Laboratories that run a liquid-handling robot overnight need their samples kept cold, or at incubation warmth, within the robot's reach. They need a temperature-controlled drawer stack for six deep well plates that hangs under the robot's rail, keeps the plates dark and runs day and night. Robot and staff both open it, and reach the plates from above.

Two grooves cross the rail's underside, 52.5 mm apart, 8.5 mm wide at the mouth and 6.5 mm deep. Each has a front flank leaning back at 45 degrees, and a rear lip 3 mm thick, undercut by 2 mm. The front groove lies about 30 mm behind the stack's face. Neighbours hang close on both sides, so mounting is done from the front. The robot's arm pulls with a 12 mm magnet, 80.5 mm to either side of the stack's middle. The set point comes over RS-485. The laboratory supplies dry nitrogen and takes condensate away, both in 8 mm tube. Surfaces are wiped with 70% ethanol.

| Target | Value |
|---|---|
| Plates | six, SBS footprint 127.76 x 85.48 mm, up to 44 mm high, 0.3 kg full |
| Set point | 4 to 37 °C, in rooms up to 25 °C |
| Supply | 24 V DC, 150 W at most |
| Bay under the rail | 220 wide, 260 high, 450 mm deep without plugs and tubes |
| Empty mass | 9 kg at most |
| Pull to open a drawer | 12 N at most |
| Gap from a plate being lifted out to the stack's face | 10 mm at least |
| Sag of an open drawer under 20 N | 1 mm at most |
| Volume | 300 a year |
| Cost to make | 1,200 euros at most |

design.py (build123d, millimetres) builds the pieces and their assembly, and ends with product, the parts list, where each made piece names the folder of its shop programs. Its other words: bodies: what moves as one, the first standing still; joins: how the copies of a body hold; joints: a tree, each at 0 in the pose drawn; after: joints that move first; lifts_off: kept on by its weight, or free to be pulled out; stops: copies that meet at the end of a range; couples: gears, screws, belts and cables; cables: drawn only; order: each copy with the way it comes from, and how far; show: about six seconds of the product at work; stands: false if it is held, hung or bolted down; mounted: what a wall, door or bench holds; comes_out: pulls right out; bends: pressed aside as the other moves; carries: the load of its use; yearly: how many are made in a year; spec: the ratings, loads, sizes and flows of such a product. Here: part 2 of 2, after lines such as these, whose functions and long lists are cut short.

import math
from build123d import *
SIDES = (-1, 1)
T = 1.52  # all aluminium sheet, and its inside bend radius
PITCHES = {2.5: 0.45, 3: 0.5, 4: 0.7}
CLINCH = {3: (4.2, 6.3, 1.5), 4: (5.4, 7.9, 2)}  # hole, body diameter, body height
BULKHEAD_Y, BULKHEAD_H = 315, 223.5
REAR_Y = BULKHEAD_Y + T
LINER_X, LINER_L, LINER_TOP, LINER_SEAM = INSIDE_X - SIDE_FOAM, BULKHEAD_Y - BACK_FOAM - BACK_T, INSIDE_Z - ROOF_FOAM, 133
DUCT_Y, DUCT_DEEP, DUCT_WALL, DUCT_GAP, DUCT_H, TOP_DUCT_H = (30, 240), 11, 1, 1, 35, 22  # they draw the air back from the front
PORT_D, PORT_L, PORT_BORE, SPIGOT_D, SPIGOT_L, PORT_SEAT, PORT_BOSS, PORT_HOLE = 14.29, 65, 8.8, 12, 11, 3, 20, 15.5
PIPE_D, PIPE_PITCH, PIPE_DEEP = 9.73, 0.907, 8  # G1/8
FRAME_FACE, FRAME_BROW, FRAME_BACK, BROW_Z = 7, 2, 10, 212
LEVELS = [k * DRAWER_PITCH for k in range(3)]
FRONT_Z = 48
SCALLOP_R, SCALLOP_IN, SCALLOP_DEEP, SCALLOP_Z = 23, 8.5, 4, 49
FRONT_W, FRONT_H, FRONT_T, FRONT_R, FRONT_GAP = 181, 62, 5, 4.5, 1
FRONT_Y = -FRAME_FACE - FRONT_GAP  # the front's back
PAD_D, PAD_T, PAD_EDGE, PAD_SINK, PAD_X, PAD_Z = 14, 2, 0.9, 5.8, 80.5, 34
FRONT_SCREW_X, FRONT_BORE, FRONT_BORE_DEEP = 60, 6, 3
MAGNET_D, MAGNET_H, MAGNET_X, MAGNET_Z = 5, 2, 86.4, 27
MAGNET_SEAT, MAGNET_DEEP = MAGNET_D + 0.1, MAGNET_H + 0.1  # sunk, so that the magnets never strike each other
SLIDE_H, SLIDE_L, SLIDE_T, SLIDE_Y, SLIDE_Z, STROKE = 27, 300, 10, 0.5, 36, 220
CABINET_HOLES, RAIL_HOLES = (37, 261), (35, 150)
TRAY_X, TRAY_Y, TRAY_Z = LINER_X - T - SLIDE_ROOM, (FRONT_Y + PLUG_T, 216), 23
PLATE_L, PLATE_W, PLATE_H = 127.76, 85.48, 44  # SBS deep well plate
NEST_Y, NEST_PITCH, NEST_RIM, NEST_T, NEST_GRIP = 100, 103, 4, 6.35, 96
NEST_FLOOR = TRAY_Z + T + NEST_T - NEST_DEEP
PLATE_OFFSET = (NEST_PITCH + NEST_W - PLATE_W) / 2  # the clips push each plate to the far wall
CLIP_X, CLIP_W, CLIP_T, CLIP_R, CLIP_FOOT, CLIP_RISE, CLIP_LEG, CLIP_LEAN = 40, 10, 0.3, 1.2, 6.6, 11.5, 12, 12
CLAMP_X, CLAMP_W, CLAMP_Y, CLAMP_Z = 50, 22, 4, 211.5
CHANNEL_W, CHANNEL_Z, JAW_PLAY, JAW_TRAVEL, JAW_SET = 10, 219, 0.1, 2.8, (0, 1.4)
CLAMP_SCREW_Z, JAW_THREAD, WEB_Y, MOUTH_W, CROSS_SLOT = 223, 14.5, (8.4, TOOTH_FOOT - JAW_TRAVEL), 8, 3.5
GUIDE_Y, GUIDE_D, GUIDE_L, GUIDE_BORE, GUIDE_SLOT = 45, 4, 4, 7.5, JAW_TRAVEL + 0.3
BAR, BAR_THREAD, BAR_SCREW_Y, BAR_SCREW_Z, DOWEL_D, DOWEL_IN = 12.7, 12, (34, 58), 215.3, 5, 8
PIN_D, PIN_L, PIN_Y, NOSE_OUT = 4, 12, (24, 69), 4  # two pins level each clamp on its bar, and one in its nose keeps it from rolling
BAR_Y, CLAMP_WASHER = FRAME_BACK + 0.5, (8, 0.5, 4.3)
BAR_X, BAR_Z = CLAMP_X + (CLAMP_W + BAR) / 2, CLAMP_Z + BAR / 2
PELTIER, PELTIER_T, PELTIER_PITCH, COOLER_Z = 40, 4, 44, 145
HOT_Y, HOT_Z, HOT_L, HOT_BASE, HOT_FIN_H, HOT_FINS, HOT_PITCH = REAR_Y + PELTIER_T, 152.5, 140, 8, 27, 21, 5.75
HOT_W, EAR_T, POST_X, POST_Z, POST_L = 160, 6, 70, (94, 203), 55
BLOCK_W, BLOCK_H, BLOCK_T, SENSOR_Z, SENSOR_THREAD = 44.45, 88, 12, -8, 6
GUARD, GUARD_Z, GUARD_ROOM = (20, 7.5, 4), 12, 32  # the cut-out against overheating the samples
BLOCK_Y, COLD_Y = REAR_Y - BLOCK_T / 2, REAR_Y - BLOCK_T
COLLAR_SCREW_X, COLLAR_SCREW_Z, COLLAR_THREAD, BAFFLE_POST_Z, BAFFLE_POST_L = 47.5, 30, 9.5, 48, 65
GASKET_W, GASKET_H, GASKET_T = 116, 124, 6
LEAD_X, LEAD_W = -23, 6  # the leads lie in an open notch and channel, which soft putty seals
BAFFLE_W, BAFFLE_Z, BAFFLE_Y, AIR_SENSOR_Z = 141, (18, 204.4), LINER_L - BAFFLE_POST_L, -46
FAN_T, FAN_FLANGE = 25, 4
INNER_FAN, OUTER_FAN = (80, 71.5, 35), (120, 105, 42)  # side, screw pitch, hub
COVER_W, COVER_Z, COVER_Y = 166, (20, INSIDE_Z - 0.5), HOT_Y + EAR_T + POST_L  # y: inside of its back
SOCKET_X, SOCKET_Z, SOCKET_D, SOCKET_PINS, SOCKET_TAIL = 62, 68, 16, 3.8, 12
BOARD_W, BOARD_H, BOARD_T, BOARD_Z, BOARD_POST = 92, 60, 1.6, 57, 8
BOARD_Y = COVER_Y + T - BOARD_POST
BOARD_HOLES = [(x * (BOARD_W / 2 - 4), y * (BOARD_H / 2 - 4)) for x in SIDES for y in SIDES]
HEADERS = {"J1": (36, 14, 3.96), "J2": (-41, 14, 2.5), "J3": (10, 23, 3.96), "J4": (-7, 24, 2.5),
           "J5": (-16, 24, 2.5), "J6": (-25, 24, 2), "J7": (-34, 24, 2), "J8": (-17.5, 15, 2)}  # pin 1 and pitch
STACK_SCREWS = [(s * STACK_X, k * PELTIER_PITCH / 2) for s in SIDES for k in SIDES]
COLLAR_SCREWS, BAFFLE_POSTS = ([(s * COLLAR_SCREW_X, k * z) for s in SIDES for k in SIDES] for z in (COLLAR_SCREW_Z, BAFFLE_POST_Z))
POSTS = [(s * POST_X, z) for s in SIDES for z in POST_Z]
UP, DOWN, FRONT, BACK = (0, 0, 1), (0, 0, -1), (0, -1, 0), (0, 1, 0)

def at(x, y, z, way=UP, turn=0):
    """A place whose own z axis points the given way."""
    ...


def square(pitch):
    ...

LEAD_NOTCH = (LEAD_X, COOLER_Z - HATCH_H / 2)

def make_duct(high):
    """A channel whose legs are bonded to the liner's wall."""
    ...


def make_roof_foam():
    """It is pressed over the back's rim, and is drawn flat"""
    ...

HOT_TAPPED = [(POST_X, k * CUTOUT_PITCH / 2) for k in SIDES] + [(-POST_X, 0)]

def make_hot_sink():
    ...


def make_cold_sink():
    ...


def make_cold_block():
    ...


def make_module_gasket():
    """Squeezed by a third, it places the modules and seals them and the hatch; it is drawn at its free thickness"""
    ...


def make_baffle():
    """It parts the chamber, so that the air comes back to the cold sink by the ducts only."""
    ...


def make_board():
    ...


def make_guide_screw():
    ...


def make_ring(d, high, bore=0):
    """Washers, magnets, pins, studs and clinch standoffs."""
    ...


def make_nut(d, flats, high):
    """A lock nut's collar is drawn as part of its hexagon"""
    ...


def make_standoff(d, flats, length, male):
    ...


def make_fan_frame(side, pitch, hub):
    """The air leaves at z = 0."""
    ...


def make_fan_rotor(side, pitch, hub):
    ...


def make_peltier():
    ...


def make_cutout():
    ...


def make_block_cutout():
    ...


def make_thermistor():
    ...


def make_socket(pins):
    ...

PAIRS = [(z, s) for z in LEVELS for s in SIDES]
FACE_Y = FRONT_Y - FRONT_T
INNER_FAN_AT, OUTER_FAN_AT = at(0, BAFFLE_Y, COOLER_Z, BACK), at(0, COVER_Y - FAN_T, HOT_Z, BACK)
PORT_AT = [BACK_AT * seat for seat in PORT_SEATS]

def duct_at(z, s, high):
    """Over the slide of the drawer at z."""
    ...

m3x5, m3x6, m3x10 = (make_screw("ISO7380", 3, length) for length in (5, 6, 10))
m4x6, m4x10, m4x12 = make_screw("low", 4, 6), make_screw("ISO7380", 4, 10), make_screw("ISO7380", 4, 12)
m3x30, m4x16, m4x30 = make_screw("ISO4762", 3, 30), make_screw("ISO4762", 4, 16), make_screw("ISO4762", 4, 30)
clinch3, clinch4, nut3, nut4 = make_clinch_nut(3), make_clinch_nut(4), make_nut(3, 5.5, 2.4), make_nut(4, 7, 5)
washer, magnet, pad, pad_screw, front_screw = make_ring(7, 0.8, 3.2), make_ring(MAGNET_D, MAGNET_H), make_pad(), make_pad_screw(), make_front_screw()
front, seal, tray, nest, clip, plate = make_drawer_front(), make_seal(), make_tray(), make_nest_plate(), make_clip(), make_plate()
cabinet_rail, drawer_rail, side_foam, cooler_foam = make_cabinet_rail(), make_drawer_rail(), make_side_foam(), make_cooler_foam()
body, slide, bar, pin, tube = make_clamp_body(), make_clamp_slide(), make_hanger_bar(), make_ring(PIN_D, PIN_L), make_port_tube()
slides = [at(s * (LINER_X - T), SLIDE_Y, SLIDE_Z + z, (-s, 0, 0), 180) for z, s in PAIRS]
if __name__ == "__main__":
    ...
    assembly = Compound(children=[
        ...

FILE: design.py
        at(0, 0, LINER_TOP) * make_roof_foam(),  # Roof foam-1
        *[duct_at(z, s, DUCT_H) * make_duct(DUCT_H) for z, s in PAIRS[:4]],  # Duct
        *[duct_at(z, s, TOP_DUCT_H) * make_duct(TOP_DUCT_H) for z, s in PAIRS[4:]],  # Top duct
        *[place * cabinet_rail for place in slides],  # Cabinet rail
        *[at(s * (LINER_X - T - 1), SLIDE_Y + y, SLIDE_Z + z, (-s, 0, 0)) * m4x6 for z, s in PAIRS for y in CABINET_HOLES],  # Liner screw
        *[at(s * LINER_X, SLIDE_Y + y, SLIDE_Z + z, (s, 0, 0)) * clinch4 for z, s in PAIRS for y in CABINET_HOLES],  # Liner nut

        *[at(0, FRONT_Y, FRONT_Z + z, FRONT) * front for z in LEVELS],  # Drawer front
        *[at(0, FRONT_Y, FRONT_Z + z, BACK) * seal for z in LEVELS],  # Seal
        *[at(s * PAD_X, FACE_Y, PAD_Z + z, FRONT) * pad for z, s in PAIRS],  # Pad
        *[at(s * PAD_X, FACE_Y - PAD_T + (PAD_SINK - 4.7) / 2, PAD_Z + z, FRONT, 20) * pad_screw for z, s in PAIRS],  # Pad screw
        *[at(s * MAGNET_X, -FRAME_FACE - MAGNET_DEEP, MAGNET_Z + z, BACK) * magnet for z, s in PAIRS],  # Front magnet
        *[at(s * FRONT_SCREW_X, FACE_Y + FRONT_BORE_DEEP, PAD_Z + z, FRONT, 30) * front_screw for z, s in PAIRS],  # Front screw
        *[at(s * FRONT_SCREW_X, TRAY_Y[0] + T, PAD_Z + z, BACK) * clinch3 for z, s in PAIRS],  # Front nut
        *[at(0, 0, TRAY_Z + z) * tray for z in LEVELS],  # Tray
        *[place * drawer_rail for place in slides],  # Drawer rail
        *[at(s * (TRAY_X + 1), SLIDE_Y + y, SLIDE_Z + z, (s, 0, 0)) * m4x6 for z, s in PAIRS for y in RAIL_HOLES],  # Tray screw
        *[at(s * (TRAY_X - T), SLIDE_Y + y, SLIDE_Z + z, (-s, 0, 0)) * clinch4 for z, s in PAIRS for y in RAIL_HOLES],  # Tray nut
        *[at(0, NEST_Y, TRAY_Z + T + z) * nest for z in LEVELS],  # Nest plate
        *[at(s * CLIP_X, NEST_Y, TRAY_Z + z) * make_ring(3, 8) for z, s in PAIRS],  # Nest stud
        *[at(s * CLIP_X, NEST_Y, NEST_FLOOR + z) * clip for z, s in PAIRS],  # Clip
        *[at(s * CLIP_X, NEST_Y, NEST_FLOOR + CLIP_T + z) * nut3 for z, s in PAIRS],  # Clip nut
        *[at(0, NEST_Y + s * PLATE_OFFSET, NEST_FLOOR + z) * plate for z, s in PAIRS],  # Deep well plate

        *[at(s * CLAMP_X, 0, 0) * body for s in SIDES],  # Clamp body
        *[at(s * CLAMP_X, -y, 0) * slide for s, y in zip(SIDES, JAW_SET)],  # Clamp slide
        *[at(s * CLAMP_X, WEB_Y[0], CLAMP_SCREW_Z, FRONT) * make_ring(*CLAMP_WASHER) for s in SIDES],  # Clamp washer
        *[at(s * CLAMP_X, WEB_Y[0] - CLAMP_WASHER[1], CLAMP_SCREW_Z, FRONT) * m4x16 for s in SIDES],  # Clamp screw
        *[at(s * CLAMP_X, GUIDE_Y, CHANNEL_Z) * make_guide_screw() for s in SIDES],  # Guide screw
        *[at(s * BAR_X, 0, BAR_Z) * bar for s in SIDES],  # Hanger bar
        *[at(s * (CLAMP_X - CLAMP_W / 2), y, BAR_SCREW_Z, (-s, 0, 0)) * m4x30 for s in SIDES for y in BAR_SCREW_Y],  # Cross screw
        *[at(s * (CLAMP_X + (CLAMP_W - PIN_L) / 2), y, BAR_SCREW_Z, (s, 0, 0)) * pin for s in SIDES for y in PIN_Y],  # Cross pin
        *[at(s * CLAMP_X, CLAMP_Y - NOSE_OUT, BAR_SCREW_Z, BACK) * pin for s in SIDES],  # Nose pin
        *[at(s * BAR_X, BAR_Y + DOWEL_IN, BAR_Z, FRONT) * make_ring(DOWEL_D, 2 * DOWEL_IN) for s in SIDES],  # Dowel
        *[at(s * BAR_X, REAR_Y, BAR_Z, BACK) * m4x12 for s in SIDES],  # Bar screw

        at(0, HOT_Y, HOT_Z) * make_hot_sink(),  # Hot sink-1
        *[at(0, HOT_Y, COOLER_Z + k * PELTIER_PITCH / 2, FRONT) * make_peltier() for k in SIDES],  # Peltier module
        at(0, HOT_Y + (GASKET_T - PELTIER_T) / 2, COOLER_Z, FRONT) * make_module_gasket(),  # Module gasket-1
        at(0, REAR_Y, COOLER_Z, FRONT) * make_cold_block(),  # Cold block-1
        *[at(0, y, COOLER_Z, FRONT) * cooler_foam for y in (BLOCK_Y, REAR_Y)],  # Cooler foam
        at(0, COLD_Y, COOLER_Z, UP, 180) * make_cold_sink(),  # Cold sink-1
        *[at(x, HOT_Y + HOT_BASE, COOLER_Z + z, BACK) * washer for x, z in STACK_SCREWS],  # Spring washer
        *[at(x, HOT_Y + HOT_BASE + 0.8, COOLER_Z + z, BACK) * m3x30 for x, z in STACK_SCREWS],  # Stack screw
        at(-BLOCK_W / 2, BLOCK_Y, COOLER_Z + GUARD_Z, (1, 0, 0), 90) * make_block_cutout(),  # Block cut-out-1
        at(POST_X, HOT_Y + EAR_T, HOT_Z, BACK, 90) * make_cutout(),  # Cut-out-1
        at(-POST_X, HOT_Y + EAR_T, HOT_Z, BACK) * make_thermistor(),  # Thermistor-1
        at(-BLOCK_W / 2, BLOCK_Y, COOLER_Z + SENSOR_Z, (-1, 0, 0)) * make_thermistor(),  # Thermistor-2
        at(0, BAFFLE_Y, COOLER_Z + AIR_SENSOR_Z, BACK, 90) * make_thermistor(),  # Thermistor-3
        *[at(x, HOT_Y + EAR_T + (0.7 if z else 0.8), HOT_Z + z, BACK) * m3x5 for x, z in HOT_TAPPED],  # Sensor screw
        at(-BLOCK_W / 2 - 0.8, BLOCK_Y, COOLER_Z + SENSOR_Z, (-1, 0, 0)) * m3x5,  # Sensor screw-4
        at(0, BAFFLE_Y + 0.8, COOLER_Z + AIR_SENSOR_Z, BACK) * m3x5,  # Sensor screw-5
        at(0, BAFFLE_Y - T, COOLER_Z + AIR_SENSOR_Z, FRONT) * clinch3,  # Sensor nut-1
        *[at(x, LINER_L, COOLER_Z + z, FRONT) * make_standoff(3, 5.5, BAFFLE_POST_L, male=True) for x, z in BAFFLE_POSTS],  # Baffle standoff
        at(0, BAFFLE_Y, COOLER_Z, FRONT) * make_baffle(),  # Baffle-1
        *[at(x, BAFFLE_Y - T, COOLER_Z + z, FRONT) * m3x6 for x, z in BAFFLE_POSTS],  # Baffle screw
        INNER_FAN_AT * make_fan_frame(*INNER_FAN),  # Inner fan-1
        INNER_FAN_AT * make_fan_rotor(*INNER_FAN),  # Inner rotor-1
        OUTER_FAN_AT * make_fan_frame(*OUTER_FAN),  # Outer fan-1
        OUTER_FAN_AT * make_fan_rotor(*OUTER_FAN),  # Outer rotor-1
        *[at(x, BAFFLE_Y + FAN_FLANGE, COOLER_Z + z, BACK) * m4x12 for x, z in square(INNER_FAN[1])],  # Fan screw
        *[at(x, COVER_Y - FAN_FLANGE, HOT_Z + z, FRONT) * m4x12 for x, z in square(OUTER_FAN[1])],  # Fan screw
        *[at(x, BAFFLE_Y - T, COOLER_Z + z, FRONT) * clinch4 for x, z in square(INNER_FAN[1])],  # Baffle nut
        *[at(x, COVER_Y + T, HOT_Z + z, BACK) * nut4 for x, z in square(OUTER_FAN[1])],  # Fan nut

        *[at(x, BULKHEAD_Y, z, BACK) * make_ring(4, 20) for x, z in POSTS],  # Bulkhead stud
        *[at(x, REAR_Y, z, BACK) * make_ring(8, PELTIER_T, 4.3) for x, z in POSTS],  # Sink spacer
        *[at(x, HOT_Y + EAR_T, z, BACK) * make_standoff(4, 7, POST_L, male=False) for x, z in POSTS],  # Cover standoff
        *[at(x, COVER_Y + T, z, BACK) * m4x10 for x, z in POSTS],  # Cover screw
        at(0, BOARD_Y, BOARD_Z, FRONT) * make_board(),  # Control board-1
        *[at(x, COVER_Y + T, BOARD_Z + z, FRONT) * make_ring(CLINCH[3][0], BOARD_POST, 3) for x, z in BOARD_HOLES],  # Board standoff
        *[at(x, BOARD_Y - BOARD_T, BOARD_Z + z, FRONT) * m3x6 for x, z in BOARD_HOLES],  # Board screw
        at(SOCKET_X, COVER_Y, SOCKET_Z, BACK) * make_socket(2),  # Power socket-1
        at(-SOCKET_X, COVER_Y, SOCKET_Z, BACK) * make_socket(3),  # Data socket-1
        *[at(s * SOCKET_X, COVER_Y + T, SOCKET_Z, BACK) * make_nut(SOCKET_D, 18, 2) for s in SIDES],  # Socket nut
    ])


def copies(name, last, first=1):
    return [f"{name}-{k}" for k in range(first, last + 1)]


def share(name, each, k):
    """The copies that belong to the drawer, clamp or fan k, counted from 0."""
    return copies(name, each * (k + 1), each * k + 1)


def made(material, finish, *names, **more):
    return {name: {"folder": name.lower().replace(" ", "_"), "material": material, "finish": finish, **more} for name in names}


def bought(article, *names, **more):
    return {name: {"bought": article, **more} for name in names}


def thread(male, d, start, end, pitch=None):
    return {"male": male, "d": d, "pitch": pitch or PITCHES[d], "from": [0, 0, start], "to": [0, 0, end]}


def put(names, way, travel=20):
    return {"put": [names] if isinstance(names, str) else names, "from": way, "travel": travel}


def both_sides(names, inward, travel=20):
    """The first half of the copies goes in on the left, the second on the right."""
    return [put(part, (-s if inward else s, 0, 0), travel) for s, part in zip(SIDES, (names[:len(names) // 2], names[len(names) // 2:]))]


def group(name, way, travel, *steps):
    return [{"group": name, "steps": list(steps)}, put("@" + name, way, travel)]


DRAWER_PARTS = {"Drawer front": 1, "Seal": 1, "Pad": 2, "Pad screw": 2, "Front magnet": 2, "Front screw": 2, "Front nut": 2, "Tray": 1,
                "Drawer rail": 2, "Tray screw": 4, "Tray nut": 4, "Nest plate": 1, "Nest stud": 2, "Clip": 2, "Clip nut": 2}


def drawer_steps(k):
    own = {name: share(name, each, k) for name, each in DRAWER_PARTS.items()}
    return group(f"drawer {k + 1}", FRONT, 330,
                 {"put": own["Tray"]}, *both_sides(own["Tray nut"], True), put(own["Front nut"], BACK), put(own["Nest stud"], DOWN),
                 put(own["Nest plate"], UP, 60), put(own["Clip"], UP, 60), put(own["Clip nut"], UP, 60),
                 *both_sides(own["Drawer rail"], False), *both_sides(own["Tray screw"], False),
                 *group(f"front {k + 1}", FRONT, 20, {"put": own["Drawer front"]}, put(own["Front magnet"], BACK), put(own["Seal"], BACK),
                        put(own["Pad"], FRONT), put(own["Pad screw"], FRONT)),
                 put(own["Front screw"], FRONT), put(share("Deep well plate", 2, k), UP, 60))


def hanger_steps(k):
    outer, inner = (SIDES[k], 0, 0), (-SIDES[k], 0, 0)
    return group(f"hanger {k + 1}", UP, 30,
                 {"put": share("Clamp body", 1, k)}, put(share("Cross pin", 2, k), outer), put(share("Nose pin", 1, k), FRONT),
                 put(share("Hanger bar", 1, k), outer), put(share("Dowel", 1, k), FRONT), put(share("Cross screw", 2, k), inner, 40),
                 put(share("Clamp slide", 1, k), UP), put(share("Guide screw", 1, k), UP),
                 put(share("Clamp washer", 1, k), UP), put(share("Clamp screw", 1, k), FRONT))


def fan_screws(k, way):
    """They go in by the fan's open corners."""
    return [{"put": share("Fan screw", 2, 2 * k + n), "path": [[13 * v for v in way], [20 * s, 0, 0]]} for n, s in enumerate(SIDES)]


def port_steps(k):
    way = list(Plane(PORT_AT[k]).z_dir)
    return [put(f"Port tube-{k + 1}", way, 30), put(f"Push-in fitting-{k + 1}", way)]


def slide_steps(s):
    rails = [k for k, (z, side) in enumerate(PAIRS) if side == s]
    return [put([n for k in rails for n in share(name, each, k)], (way, 0, 0))
            for name, each, way in (("Liner nut", 2, s), ("Cabinet rail", 1, -s), ("Liner screw", 2, -s))]


def wire(colour, d, *points):
    ways = [Vector(after) - Vector(before) for before, after in zip(points[:1] + points, points[1:] + points[-1:])]
    return {"d": d, "finish": f"{colour} plastic", "through": [["housing", list(point), list(way.normalized())] for point, way in zip(points, ways)]}


def plug(ref, pin):
    """The last stretch of a wire, into a header of the board."""
    x, y, pitch = HEADERS[ref]
    return [(x + pin * pitch, BOARD_Y - BOARD_T - y_off, BOARD_Z + y) for y_off in (13, 6)]


def channel(x, y):
    """Out of the gasket's channel, and under the hot sink."""
    low = COOLER_Z - GASKET_H / 2
    return [(LEAD_X + x, REAR_Y + y + out, low + z) for out, z in ((0, 6), (0, 0), (5, 2 * y - 10))]


def chamber(x):
    """From under the cold sink through the notch in the hatch."""
    return [(LEAD_X + x, y, LEAD_NOTCH[1] - 1.2) for y in (LINER_L - 25, LINER_L - 2, BULKHEAD_Y)] + channel(x, 1)


def tail(side, turn):
    """A solder cup of a socket, and the first stretch of its wire."""
    x, z = side * SOCKET_X + SOCKET_PINS * math.cos(math.radians(turn)), SOCKET_Z - SOCKET_PINS * math.sin(math.radians(turn))
    return [(x, COVER_Y - SOCKET_TAIL - y, z) for y in (0, 8)]


def wiring():
    """Both cut-outs and both modules lie in series. Leads to the board have 150 more slack, for taking the cover off"""
    lane, tab_y, module_y, edge = POST_X - 8, HOT_Y + EAR_T + 20, REAR_Y + 2.8, -PELTIER / 2
    near, far, guard = PELTIER_PITCH / 2 + edge + 3, PELTIER_PITCH / 2 - edge - 3, COOLER_Z + GUARD_Z + GUARD[0] / 2
    wires = [
        wire("red", 1.6, (POST_X, tab_y, HOT_Z - 6), (POST_X, tab_y + 4, HOT_Z - 12), (lane, 352, 115), (lane, 350, 81), (40, 348, 78), *plug("J3", 0)),
        wire("red", 1.6, (POST_X, tab_y, HOT_Z + 6), (POST_X - 3, tab_y + 4, HOT_Z + 6), (lane, 342, 135), (lane, 338, 81), (40, 334, 76), (-12, 330, 76),
             *channel(-2, 2.8)[::-1], (LEAD_X - 2, module_y, guard), (LEAD_X - 2, BLOCK_Y + 5, guard + 4), (LEAD_X - 1, BLOCK_Y + 2, guard)),
        wire("red", 1.6, (LEAD_X - 1, BLOCK_Y - 2, guard), (LEAD_X - 1, BLOCK_Y + 1, guard + 5), (LEAD_X, module_y - 1, guard + 8),
             (LEAD_X, module_y, COOLER_Z + far - 3), (edge, module_y, COOLER_Z + far)),
        wire("black", 1.6, (edge, module_y, COOLER_Z - near), (LEAD_X, module_y, COOLER_Z), (edge, module_y, COOLER_Z + near)),
        wire("black", 1.6, (edge, module_y, COOLER_Z - far), (LEAD_X - 0.3, module_y, COOLER_Z - far - 4), *channel(-0.3, 2.8), (8, 345, 75), *plug("J3", 2)),
        *[wire(colour, 1, *tail(-1, 120 * k), (-52, 355 - 2 * k, 69), *plug("J2", k)) for k, colour in enumerate(("blue", "yellow", "black"))],
    ]
    for k, (colour, x) in enumerate((("red", -0.6), ("black", 0.6))):
        wires += [
            wire(colour, 1.6, *tail(1, 180 - 180 * k), (50, 354 + 3 * k, 69), *plug("J1", k)),
            wire(colour, 1, (x - 16, COVER_Y - FAN_T + 2, HOT_Z - OUTER_FAN[0] / 2), (x - 14, 357, 87), *plug("J4", k)),
            wire(colour, 1, (x - 30, BAFFLE_Y + FAN_T - 2, COOLER_Z - INNER_FAN[0] / 2), (x - 27, 261, 95), *chamber(x - 1.2), (x - 18, 345, 76), *plug("J5", k)),
            wire("white", 1, (LEAD_X - 1, BLOCK_Y + x, COOLER_Z + SENSOR_Z - 14.5), (LEAD_X + x - 0.5, REAR_Y, 117), (LEAD_X + x + 1.8, REAR_Y + 1, 110),
                 *channel(x + 1.8, 2.8), (x - 23, 345, 79), *plug("J6", k)),
            wire("white", 1, (x - POST_X, HOT_Y + EAR_T + 2, HOT_Z - 14.5), (x - POST_X + 1, 330, 128), (x - lane, 334, 106), (x - lane, 338, 81),
                 (x - 46, 350, 79), *plug("J7", k)),
            wire("white", 1, (-14.5, BAFFLE_Y + 2, COOLER_Z + AIR_SENSOR_Z + x), (x - 21, BAFFLE_Y + 8, 97), *chamber(x + 1.2), (x - 16, 345, 70), *plug("J8", k)),
        ]
    return wires


def act(name, joint, grip, place, by, *curve):
    return {"act": name, "joint": joint, "from": curve[0][0], "to": curve[-1][0], "grip": grip, "at": place, "hold": "Clamp body-1", "by": by,
            "curve": curve, "source": "worked"}


def drawer_act(name, k, *curve):
    magnets = [list(pair) for pair in zip(share("Front magnet", 2, k), share("Frame magnet", 2, k))]
    return act(name, f"drawer {k + 1}", f"Drawer front-{k + 1}", [-FRONT_W / 2, FRONT_Y - 1, SCALLOP_Z + LEVELS[k]],
               [*magnets, [f"Seal-{k + 1}", "Frame-1"], "grease and balls of the slides"], *curve)


def plate_act(name, k, *curve):
    return act(name, f"plate {k + 1}", f"Deep well plate-{k + 1}", [0, NEST_Y + SIDES[k] * PLATE_OFFSET, NEST_FLOOR + PLATE_H - 6],
               [[clip, f"Deep well plate-{k + 1}"] for clip in copies("Clip", 2)], *curve)


def in_port(k, along):
    return list((PORT_AT[k] * Pos(0, 0, along)).position)


PULL, LIFT = ((0, 9), (0.5, 7), (2, 3.5), (6, 2), (STROKE, 2)), ((0, 2.3), (1, 2.2), (4, 0.9), (50, 0.9))
LINER = ["Liner trough-1", "Liner hood-1"]
SHEET, ALLOY, PVC = "aluminium 5052-H32", "aluminium 6061-T6", "PVC"
BALL_SLIDE = "stainless steel ball slide 27 x 300, opens 220, 12 kg"
FAN_80, FAN_120 = "axial fan 80 x 80 x 25, 24 V 2.4 W, 64 m3/h, potted, IP55", "axial fan 120 x 120 x 25, 24 V 3.8 W, 135 m3/h"
TURN = PITCHES[4] / 360

product = {
    "name": "Peltier-cooled drawer stack for six deep well plates",
    "yearly": 300,
    "pieces": {
        **made(SHEET, "#cfdfe2 paint", "Jacket", "Base"),
        **made(SHEET, "#aeb9b3 paint", "Cover"),
        **made(SHEET, "aluminium", "Bulkhead", "Liner trough", "Liner hood", "Baffle", "Tray"),
        **made(PVC, "#d2d5d2 plastic", "Frame"),
        **made(PVC, "grey plastic", "Liner back", "Port tube", "Duct", "Top duct"),
        **made(PVC, "#ccdcd7 plastic", "Drawer front"),
        **made("foam", "#d9c98f plastic", "Floor foam", "Side foam", "Back foam", "Roof foam", "Cooler foam"),
        **made("silicone", "grey rubber", "Seal", flexible=True),
        **made("foam", "grey rubber", "Module gasket"),
        **made("free-cutting steel 11SMnPb30", "nickel", "Pad"),
        **made(ALLOY, "aluminium", "Nest plate", "Clamp body", "Clamp slide", "Hanger bar", "Cold block"),
        **made("aluminium 6063-T6", "black aluminium", "Hot sink"),
        **made("aluminium 6063-T6", "aluminium", "Cold sink"),
        **made("stainless spring steel 301", "stainless steel", "Clip", flexible=True),
        **made("FR4", "green plastic", "Control board"),
        **bought("ISO7380 M3x5", "Sensor screw", finish="stainless steel"),
        **bought("ISO7380 M3x6", "Jacket screw", "Base screw", "Baffle screw", "Board screw", finish="stainless steel"),
        **bought("ISO7380 M3x10", "Side screw", "Frame screw", "Collar screw", finish="stainless steel"),
        **bought("ultra-low head socket screw M4 x 6, head 8 x 1.5", "Liner screw", "Tray screw", material="stainless steel", finish="stainless steel",
                 grams=1, threads=[thread(True, 4, 0, -6)]),
        **bought("ISO7380 M4x10", "Cover screw", finish="stainless steel"),
        **bought("ISO7380 M4x12", "Fan screw", "Bar screw", finish="stainless steel"),
        **bought("ISO4762 M3x30", "Stack screw", finish="stainless steel"),
        **bought("ISO4762 M4x16", "Clamp screw", finish="stainless steel"),
        **bought("ISO4762 M4x30", "Cross screw", finish="stainless steel"),
        **bought("ISO4032 M3", "Clip nut", finish="stainless steel"),
        **bought("CLINCH M3", "Jacket nut", "Base nut", "Front nut", "Sensor nut", finish="stainless steel"),
        **bought("CLINCH M4", "Liner nut", "Tray nut", "Baffle nut", finish="stainless steel"),
        **bought("STUD M3x8", "Nest stud", finish="stainless steel"),
        **bought("STUD M4x20", "Bulkhead stud"),
        **bought("STANDOFF M3x8", "Board standoff"),
        # each cone presses the modules with 600 N, and is drawn as a plain ring
        **bought("conical spring washer DIN6796 M3, 7 x 0.6", "Spring washer", material="stainless spring steel 301", finish="stainless steel", grams=0.15),
        **bought("ISO10511 M4", "Fan nut", finish="stainless steel"),
        **bought("ISO2338 4x12", "Cross pin", "Nose pin"),
        **bought("ISO2338 5x16", "Dowel"),
        **bought("MAGNET 5x2", "Frame magnet", "Front magnet"),
        **bought("large washer ISO7093 M3, 9 x 0.8", "Side washer", material="stainless steel", finish="stainless steel", grams=0.35),
        **bought("small washer ISO7092 M4, 8 x 0.5", "Clamp washer", material="stainless steel", finish="stainless steel", grams=0.15),
        # they keep the hot sink's heat from the housing
        **bought("round spacer 8 x 4.3 x 4, glass-filled polyamide", "Sink spacer", material="PA6-GF30", finish="black plastic", grams=0.2),
        **bought("countersunk cross-recess screw DIN965 M2.5 x 6", "Pad screw", material="steel", finish="zinc steel", grams=0.3,
                 threads=[thread(True, 2.5, -1.1, -6)]),
        **bought("slotted cheese-head screw ISO1207 M3 x 12, glass-filled polyamide, breaks at 750 N", "Front screw", material="PA6-GF30",
                 finish="#c5c9bd plastic", grams=0.2, threads=[thread(True, 3, 0, -12)]),
        **bought("shoulder screw 4 x 4, M3", "Guide screw", material="stainless steel", finish="stainless steel", grams=1.5,
                 threads=[thread(True, 3, 0, -7)]),
        **bought("hexagon spacer M3 x 65, male and female, aluminium", "Baffle standoff", material=ALLOY, finish="aluminium",
                 grams=4.5, threads=[thread(True, 3, 0, -6), thread(False, 3, BAFFLE_POST_L, BAFFLE_POST_L - 9)]),
        **bought("hexagon spacer M4 x 55, both ends female, aluminium", "Cover standoff", material=ALLOY, finish="aluminium",
                 grams=5.5, threads=[thread(False, 4, 0, 12), thread(False, 4, POST_L, POST_L - 12)]),
        **bought(BALL_SLIDE, "Cabinet rail", material="stainless steel", finish="stainless steel", grams=89),
        **bought(BALL_SLIDE, "Drawer rail", material="stainless steel", finish="stainless steel", grams=67),
        **bought(FAN_80, "Inner fan", material="PBT-GF30", finish="black plastic", grams=50),
        **bought(FAN_80, "Inner rotor", material="PBT-GF30", finish="dark grey plastic", grams=35),
        **bought(FAN_120, "Outer fan", material="PBT-GF30", finish="black plastic", grams=101),
        **bought(FAN_120, "Outer rotor", material="PBT-GF30", finish="dark grey plastic", grams=70),
        **bought("Peltier module 40 x 40 x 4, 12 V 43 W, 5 A at most, edge-sealed", "Peltier module", material="ceramic", finish="white plastic", grams=23),
        **bought("bimetal disc thermostat, 70 C, opens when hot, 10 A", "Cut-out", material="phenolic", finish="black plastic", grams=6),
        **bought("sealed bimetal protector 20 x 7.5 x 4, 60 C, opens when hot, 10 A", "Block cut-out", material="PBT-GF30", finish="white plastic", grams=2),
        **bought("NTC thermistor 10 k in an M3 ring lug", "Thermistor", material="tinned brass", finish="tin", grams=1),
        **bought("GX aviation connector, 16 mm panel socket, 2 pins, 125 V, 7 A", "Power socket", material="zinc alloy", finish="nickel",
                 grams=12, threads=[thread(True, SOCKET_D, 0, 11.5, 1)]),
        **bought("GX aviation connector, 16 mm panel socket, 3 pins, 125 V, 7 A", "Data socket", material="zinc alloy", finish="nickel",
                 grams=12, threads=[thread(True, SOCKET_D, 0, 11.5, 1)]),
        **bought("panel nut M16 x 1, 18 across flats", "Socket nut", material="brass", finish="nickel", grams=1.4,
                 threads=[thread(False, SOCKET_D, 0, 2, 1)]),
        **bought("push-in pneumatic fitting G1/8, 8 mm tube, straight, 10 bar", "Push-in fitting", material="brass", finish="nickel", grams=16.7,
                 threads=[thread(True, PIPE_D, 0, -6, PIPE_PITCH)]),
        **bought("SBS deep well plate, 96 x 2 ml", "Deep well plate", material="PP medical", finish="#e9ece6 plastic", grams=90, prop=True),
    },
    "bodies": {
        "housing": ["Frame-1"],
        **{f"drawer {k + 1}": [n for name, each in DRAWER_PARTS.items() for n in share(name, each, k)] for k in range(3)},
        **{f"plate {k}": [f"Deep well plate-{k}"] for k in range(1, 7)},
        **{f"jaw {k}": [f"Clamp slide-{k}"] for k in (1, 2)},
        **{f"screw {k}": [f"Clamp screw-{k}"] for k in (1, 2)},
        "inner rotor": ["Inner rotor-1"],
        "outer rotor": ["Outer rotor-1"],
    },

    "joins": [
        [*LINER, "weld"],  # TIG tacks, on a mandrel that holds the width; the seams are dry, and are closed with sealant
        *[[end, sheet, "glue"] for end in ("Frame-1", "Liner back-1") for sheet in LINER],  # adhesive sealant, in their rebates
        *[[tube, "Liner back-1", "glue"] for tube in copies("Port tube", 2)],  # solvent cement
        *[[duct, "Liner trough-1", "glue"] for duct in copies("Duct", 4)], *[[duct, "Liner hood-1", "glue"] for duct in copies("Top duct", 2)],
        # the foam is bonded to the cold walls all over, as their vapour seal
        *[[foam, sheet, "glue"] for foam in copies("Side foam", 2) for sheet in LINER],
        ["Floor foam-1", "Liner trough-1", "glue"], ["Roof foam-1", "Liner hood-1", "glue"], ["Back foam-1", "Liner back-1", "glue"],
        # nuts, studs and standoffs in sheet are self-clinching: the sheet flows into a groove under their knurl
        *[[nut, "Bulkhead-1", "press"] for nut in copies("Jacket nut", 6) + copies("Bulkhead stud", 4)],
        *[[nut, "Base-1", "press"] for nut in copies("Base nut", 2)],
        *[[nut, "Baffle-1", "press"] for nut in [*copies("Baffle nut", 4), "Sensor nut-1"]],
        *[[nut, LINER[k // 4], "press"] for k in range(6) for nut in share("Liner nut", 2, k)],
        *[[post, "Cover-1", "press"] for post in copies("Board standoff", 4)],
        *[[f"Dowel-{k}", f"Hanger bar-{k}", "press"] for k in (1, 2)],
        ["Block cut-out-1", "Cold block-1", "glue"],  # heat-conducting epoxy
        *[[pin, f"Clamp body-{k + 1}", "press"] for k in range(2) for pin in share("Cross pin", 2, k) + share("Nose pin", 1, k)],
        *[[magnet, "Frame-1", "glue"] for magnet in copies("Frame magnet", 6)],
        *[[n, f"{host}-{k + 1}", how] for k in range(3)
          for host, how, names in (("Tray", "press", ("Tray nut", "Front nut", "Nest stud")), ("Drawer front", "glue", ("Front magnet",)),
                                   ("Drawer front", "snap", ("Seal",)))
          for name in names for n in share(name, DRAWER_PARTS[name], k)],
    ],
    "joints": [
        *[{"name": f"drawer {k + 1}", "type": "slide", "on": "housing", "moves": f"drawer {k + 1}", "at": [0, SLIDE_Y, SLIDE_Z + z],
           "axis": FRONT, "range": [0, STROKE]} for k, z in enumerate(LEVELS)],
        *[{"name": f"plate {k + 1}", "type": "slide", "on": f"drawer {k // 2 + 1}", "moves": f"plate {k + 1}", "axis": UP, "range": [0, 50],
           "at": [0, NEST_Y + s * PLATE_OFFSET, NEST_FLOOR + z], "comes_out": True, "lifts_off": True, "after": {f"drawer {k // 2 + 1}": STROKE}}
          for k, (z, s) in enumerate(PAIRS)],
        *[{"name": f"jaw {k + 1}", "type": "slide", "on": "housing", "moves": f"jaw {k + 1}", "at": [SIDES[k] * CLAMP_X, GUIDE_Y, CLAMP_SCREW_Z],
           "axis": FRONT, "range": [-y, JAW_TRAVEL - y]} for k, y in enumerate(JAW_SET)],
        *[{"name": f"screw {k + 1}", "type": "hinge", "on": "housing", "moves": f"screw {k + 1}", "at": [SIDES[k] * CLAMP_X, WEB_Y[0], CLAMP_SCREW_Z],
           "axis": BACK, "range": [-y / TURN, (JAW_TRAVEL - y) / TURN]} for k, y in enumerate(JAW_SET)],
        {"name": "inner fan", "type": "hinge", "on": "housing", "moves": "inner rotor", "at": [0, BAFFLE_Y, COOLER_Z], "axis": FRONT},
        {"name": "outer fan", "type": "hinge", "on": "housing", "moves": "outer rotor", "at": [0, COVER_Y, HOT_Z], "axis": FRONT},
    ],
    "couples": [{"follows": f"jaw {k}", "drive": f"screw {k}", "ratio": TURN, "between": [f"Clamp slide-{k}", f"Clamp screw-{k}"]} for k in (1, 2)],
    "stops": [
        # an open drawer is held by the stops inside its slides, which are not listed
        *[{"joint": f"drawer {k + 1}", "at": 0, "between": [f"Drawer front-{k + 1}", "Frame-1"]} for k in range(3)],
        *[{"joint": f"plate {k + 1}", "at": 0, "between": [f"Deep well plate-{k + 1}", f"Nest plate-{k // 2 + 1}"]} for k in range(6)],
        *[{"joint": f"jaw {k + 1}", "at": end - y, "between": [f"Clamp slide-{k + 1}", f"{stop}-{k + 1}"]}
          for k, y in enumerate(JAW_SET) for end, stop in ((0, "Guide screw"), (JAW_TRAVEL, "Clamp body"))],
    ],
    "bends": [[clip, plate] for k in range(3) for clip in share("Clip", 2, k) for plate in share("Deep well plate", 2, k)]
    + [[seal, "Frame-1"] for seal in copies("Seal", 3)],
    "cables": wiring(),
    "order": [
        {"put": ["Bulkhead-1"]}, *both_sides(copies("Jacket nut", 6), True), put(copies("Bulkhead stud", 4), FRONT, 30),
        *group("base", FRONT, 20, {"put": ["Base-1"]}, put(copies("Base nut", 2), FRONT)), put(copies("Base screw", 2), BACK),
        *group("liner", FRONT, 330, {"put": ["Liner trough-1"]}, put("Liner hood-1", UP), *slide_steps(-1), *slide_steps(1),
               put(copies("Duct", 4) + copies("Top duct", 2), FRONT, 250),
               *group("back", BACK, 90, {"put": ["Liner back-1"]}, put(copies("Baffle standoff", 4), FRONT),
                      *group("baffle", FRONT, 40, {"put": ["Baffle-1"]}, put([*copies("Baffle nut", 4), "Sensor nut-1"], FRONT),
                             put(["Inner fan-1", "Inner rotor-1"], BACK), *fan_screws(0, BACK), put("Thermistor-3", BACK, 30), put("Sensor screw-5", BACK, 30)),
                      put(copies("Baffle screw", 4), FRONT), put("Back foam-1", BACK)),
               put("Floor foam-1", DOWN), *both_sides(copies("Side foam", 2), False), put("Roof foam-1", UP, 30)),
        put(copies("Collar screw", 4), BACK), *port_steps(0), *port_steps(1), *hanger_steps(0), *hanger_steps(1),
        *group("frame", FRONT, 30, {"put": ["Frame-1"]}, put(copies("Frame magnet", 6), FRONT)), put(copies("Frame screw", 2), DOWN),
        put(copies("Bar screw", 2), BACK, 30), put("Jacket-1", UP, 250),
        *both_sides(copies("Jacket screw", 6), False), *both_sides(copies("Side washer", 2), False), *both_sides(copies("Side screw", 2), False),
        put(copies("Sink spacer", 4), BACK, 30),
        *group("cooler", BACK, 90, {"put": ["Cold sink-1"]}, put("Cooler foam-1", BACK), put("Cooler foam-2", BACK),  # all faces take thermal paste
               *group("block", BACK, 20, {"put": ["Cold block-1"]}, put(["Block cut-out-1", "Thermistor-2"], (-1, 0, 0)), put("Sensor screw-4", (-1, 0, 0))),
               put("Module gasket-1", BACK), put(copies("Peltier module", 2), BACK),
               *group("hot sink", BACK, 20, {"put": ["Hot sink-1"]}, put(["Cut-out-1", "Thermistor-1"], BACK, 40), put(copies("Sensor screw", 3), BACK, 40)),
               put(copies("Spring washer", 4), BACK, 40), put(copies("Stack screw", 4), BACK, 70)),
        put(copies("Cover standoff", 4), BACK, 40),
        *group("cover", BACK, 90, {"put": ["Cover-1"]}, put(copies("Board standoff", 4), BACK),
               *group("outer fan", FRONT, 80, {"put": ["Outer fan-1", "Outer rotor-1"]}, *fan_screws(1, FRONT)), put(copies("Fan nut", 4), BACK),
               put(["Power socket-1", "Data socket-1"], FRONT, 90), put(copies("Socket nut", 2), BACK),
               put("Control board-1", FRONT, 90), put(copies("Board screw", 4), FRONT, 90)),
        put(copies("Cover screw", 4), BACK),
        *drawer_steps(0), *drawer_steps(1), *drawer_steps(2),
    ],
    "show": [
        {"move": {"drawer 1": STROKE, "inner fan": 720, "outer fan": 720}, "seconds": 1.2},
        {"move": {"plate 1": 50}, "seconds": 0.7},
        {"move": {"plate 1": 0}, "seconds": 0.7},
        {"move": {"drawer 1": 0, "drawer 2": STROKE, "inner fan": 1440, "outer fan": 1440}, "seconds": 1.2},
        {"move": {"drawer 2": 0, "drawer 3": STROKE, "inner fan": 2160, "outer fan": 2160}, "seconds": 1.2},
        {"move": {"drawer 3": 0, "inner fan": 2880, "outer fan": 2880}, "seconds": 1},
    ],
    "carries": [{"on": [nest], "newtons": 20} for nest in copies("Nest plate", 3)],
    "stands": False,
    "mounted": copies("Clamp body", 2),
    "spec": {
        "size": [197, None, None], "grams": 8070, "volts": 24, "watts": 130, "range_c": [4, 40],  # 130 W at switch-on; it holds 4 C in rooms up to 27 C
        "mates": [["Nest plate-1", "SBS nest"], ["Deep well plate-1", "SBS plate"]],
        "wetted": ["Deep well plate-1"], "meets": ["water", "ethanol"],
        "flows": [{"of": "water", "bar": 0, "in": in_port(0, -2), "out": in_port(0, PORT_L + 18), "bore": 6},
                  {"of": "nitrogen", "bar": 0, "in": in_port(1, PORT_L + 18), "out": in_port(1, -2), "bore": 6}],
        "acts": [
            drawer_act("drawer open", 0, *PULL),
            plate_act("plate out of nest", 0, *LIFT), plate_act("plate out of nest", 1, *LIFT),
            *[plate_act("plate in nest", k, (50, -0.9), (4, -0.9), (1, 1), (0, 0.6)) for k in (1, 0)],
            drawer_act("drawer close", 0, (STROKE, 2), (6, 2), (2, 0.5), (0.5, -3), (0, -5)),
            *[drawer_act("drawer open", k, *PULL) for k in (1, 2)],
        ],
    },
}
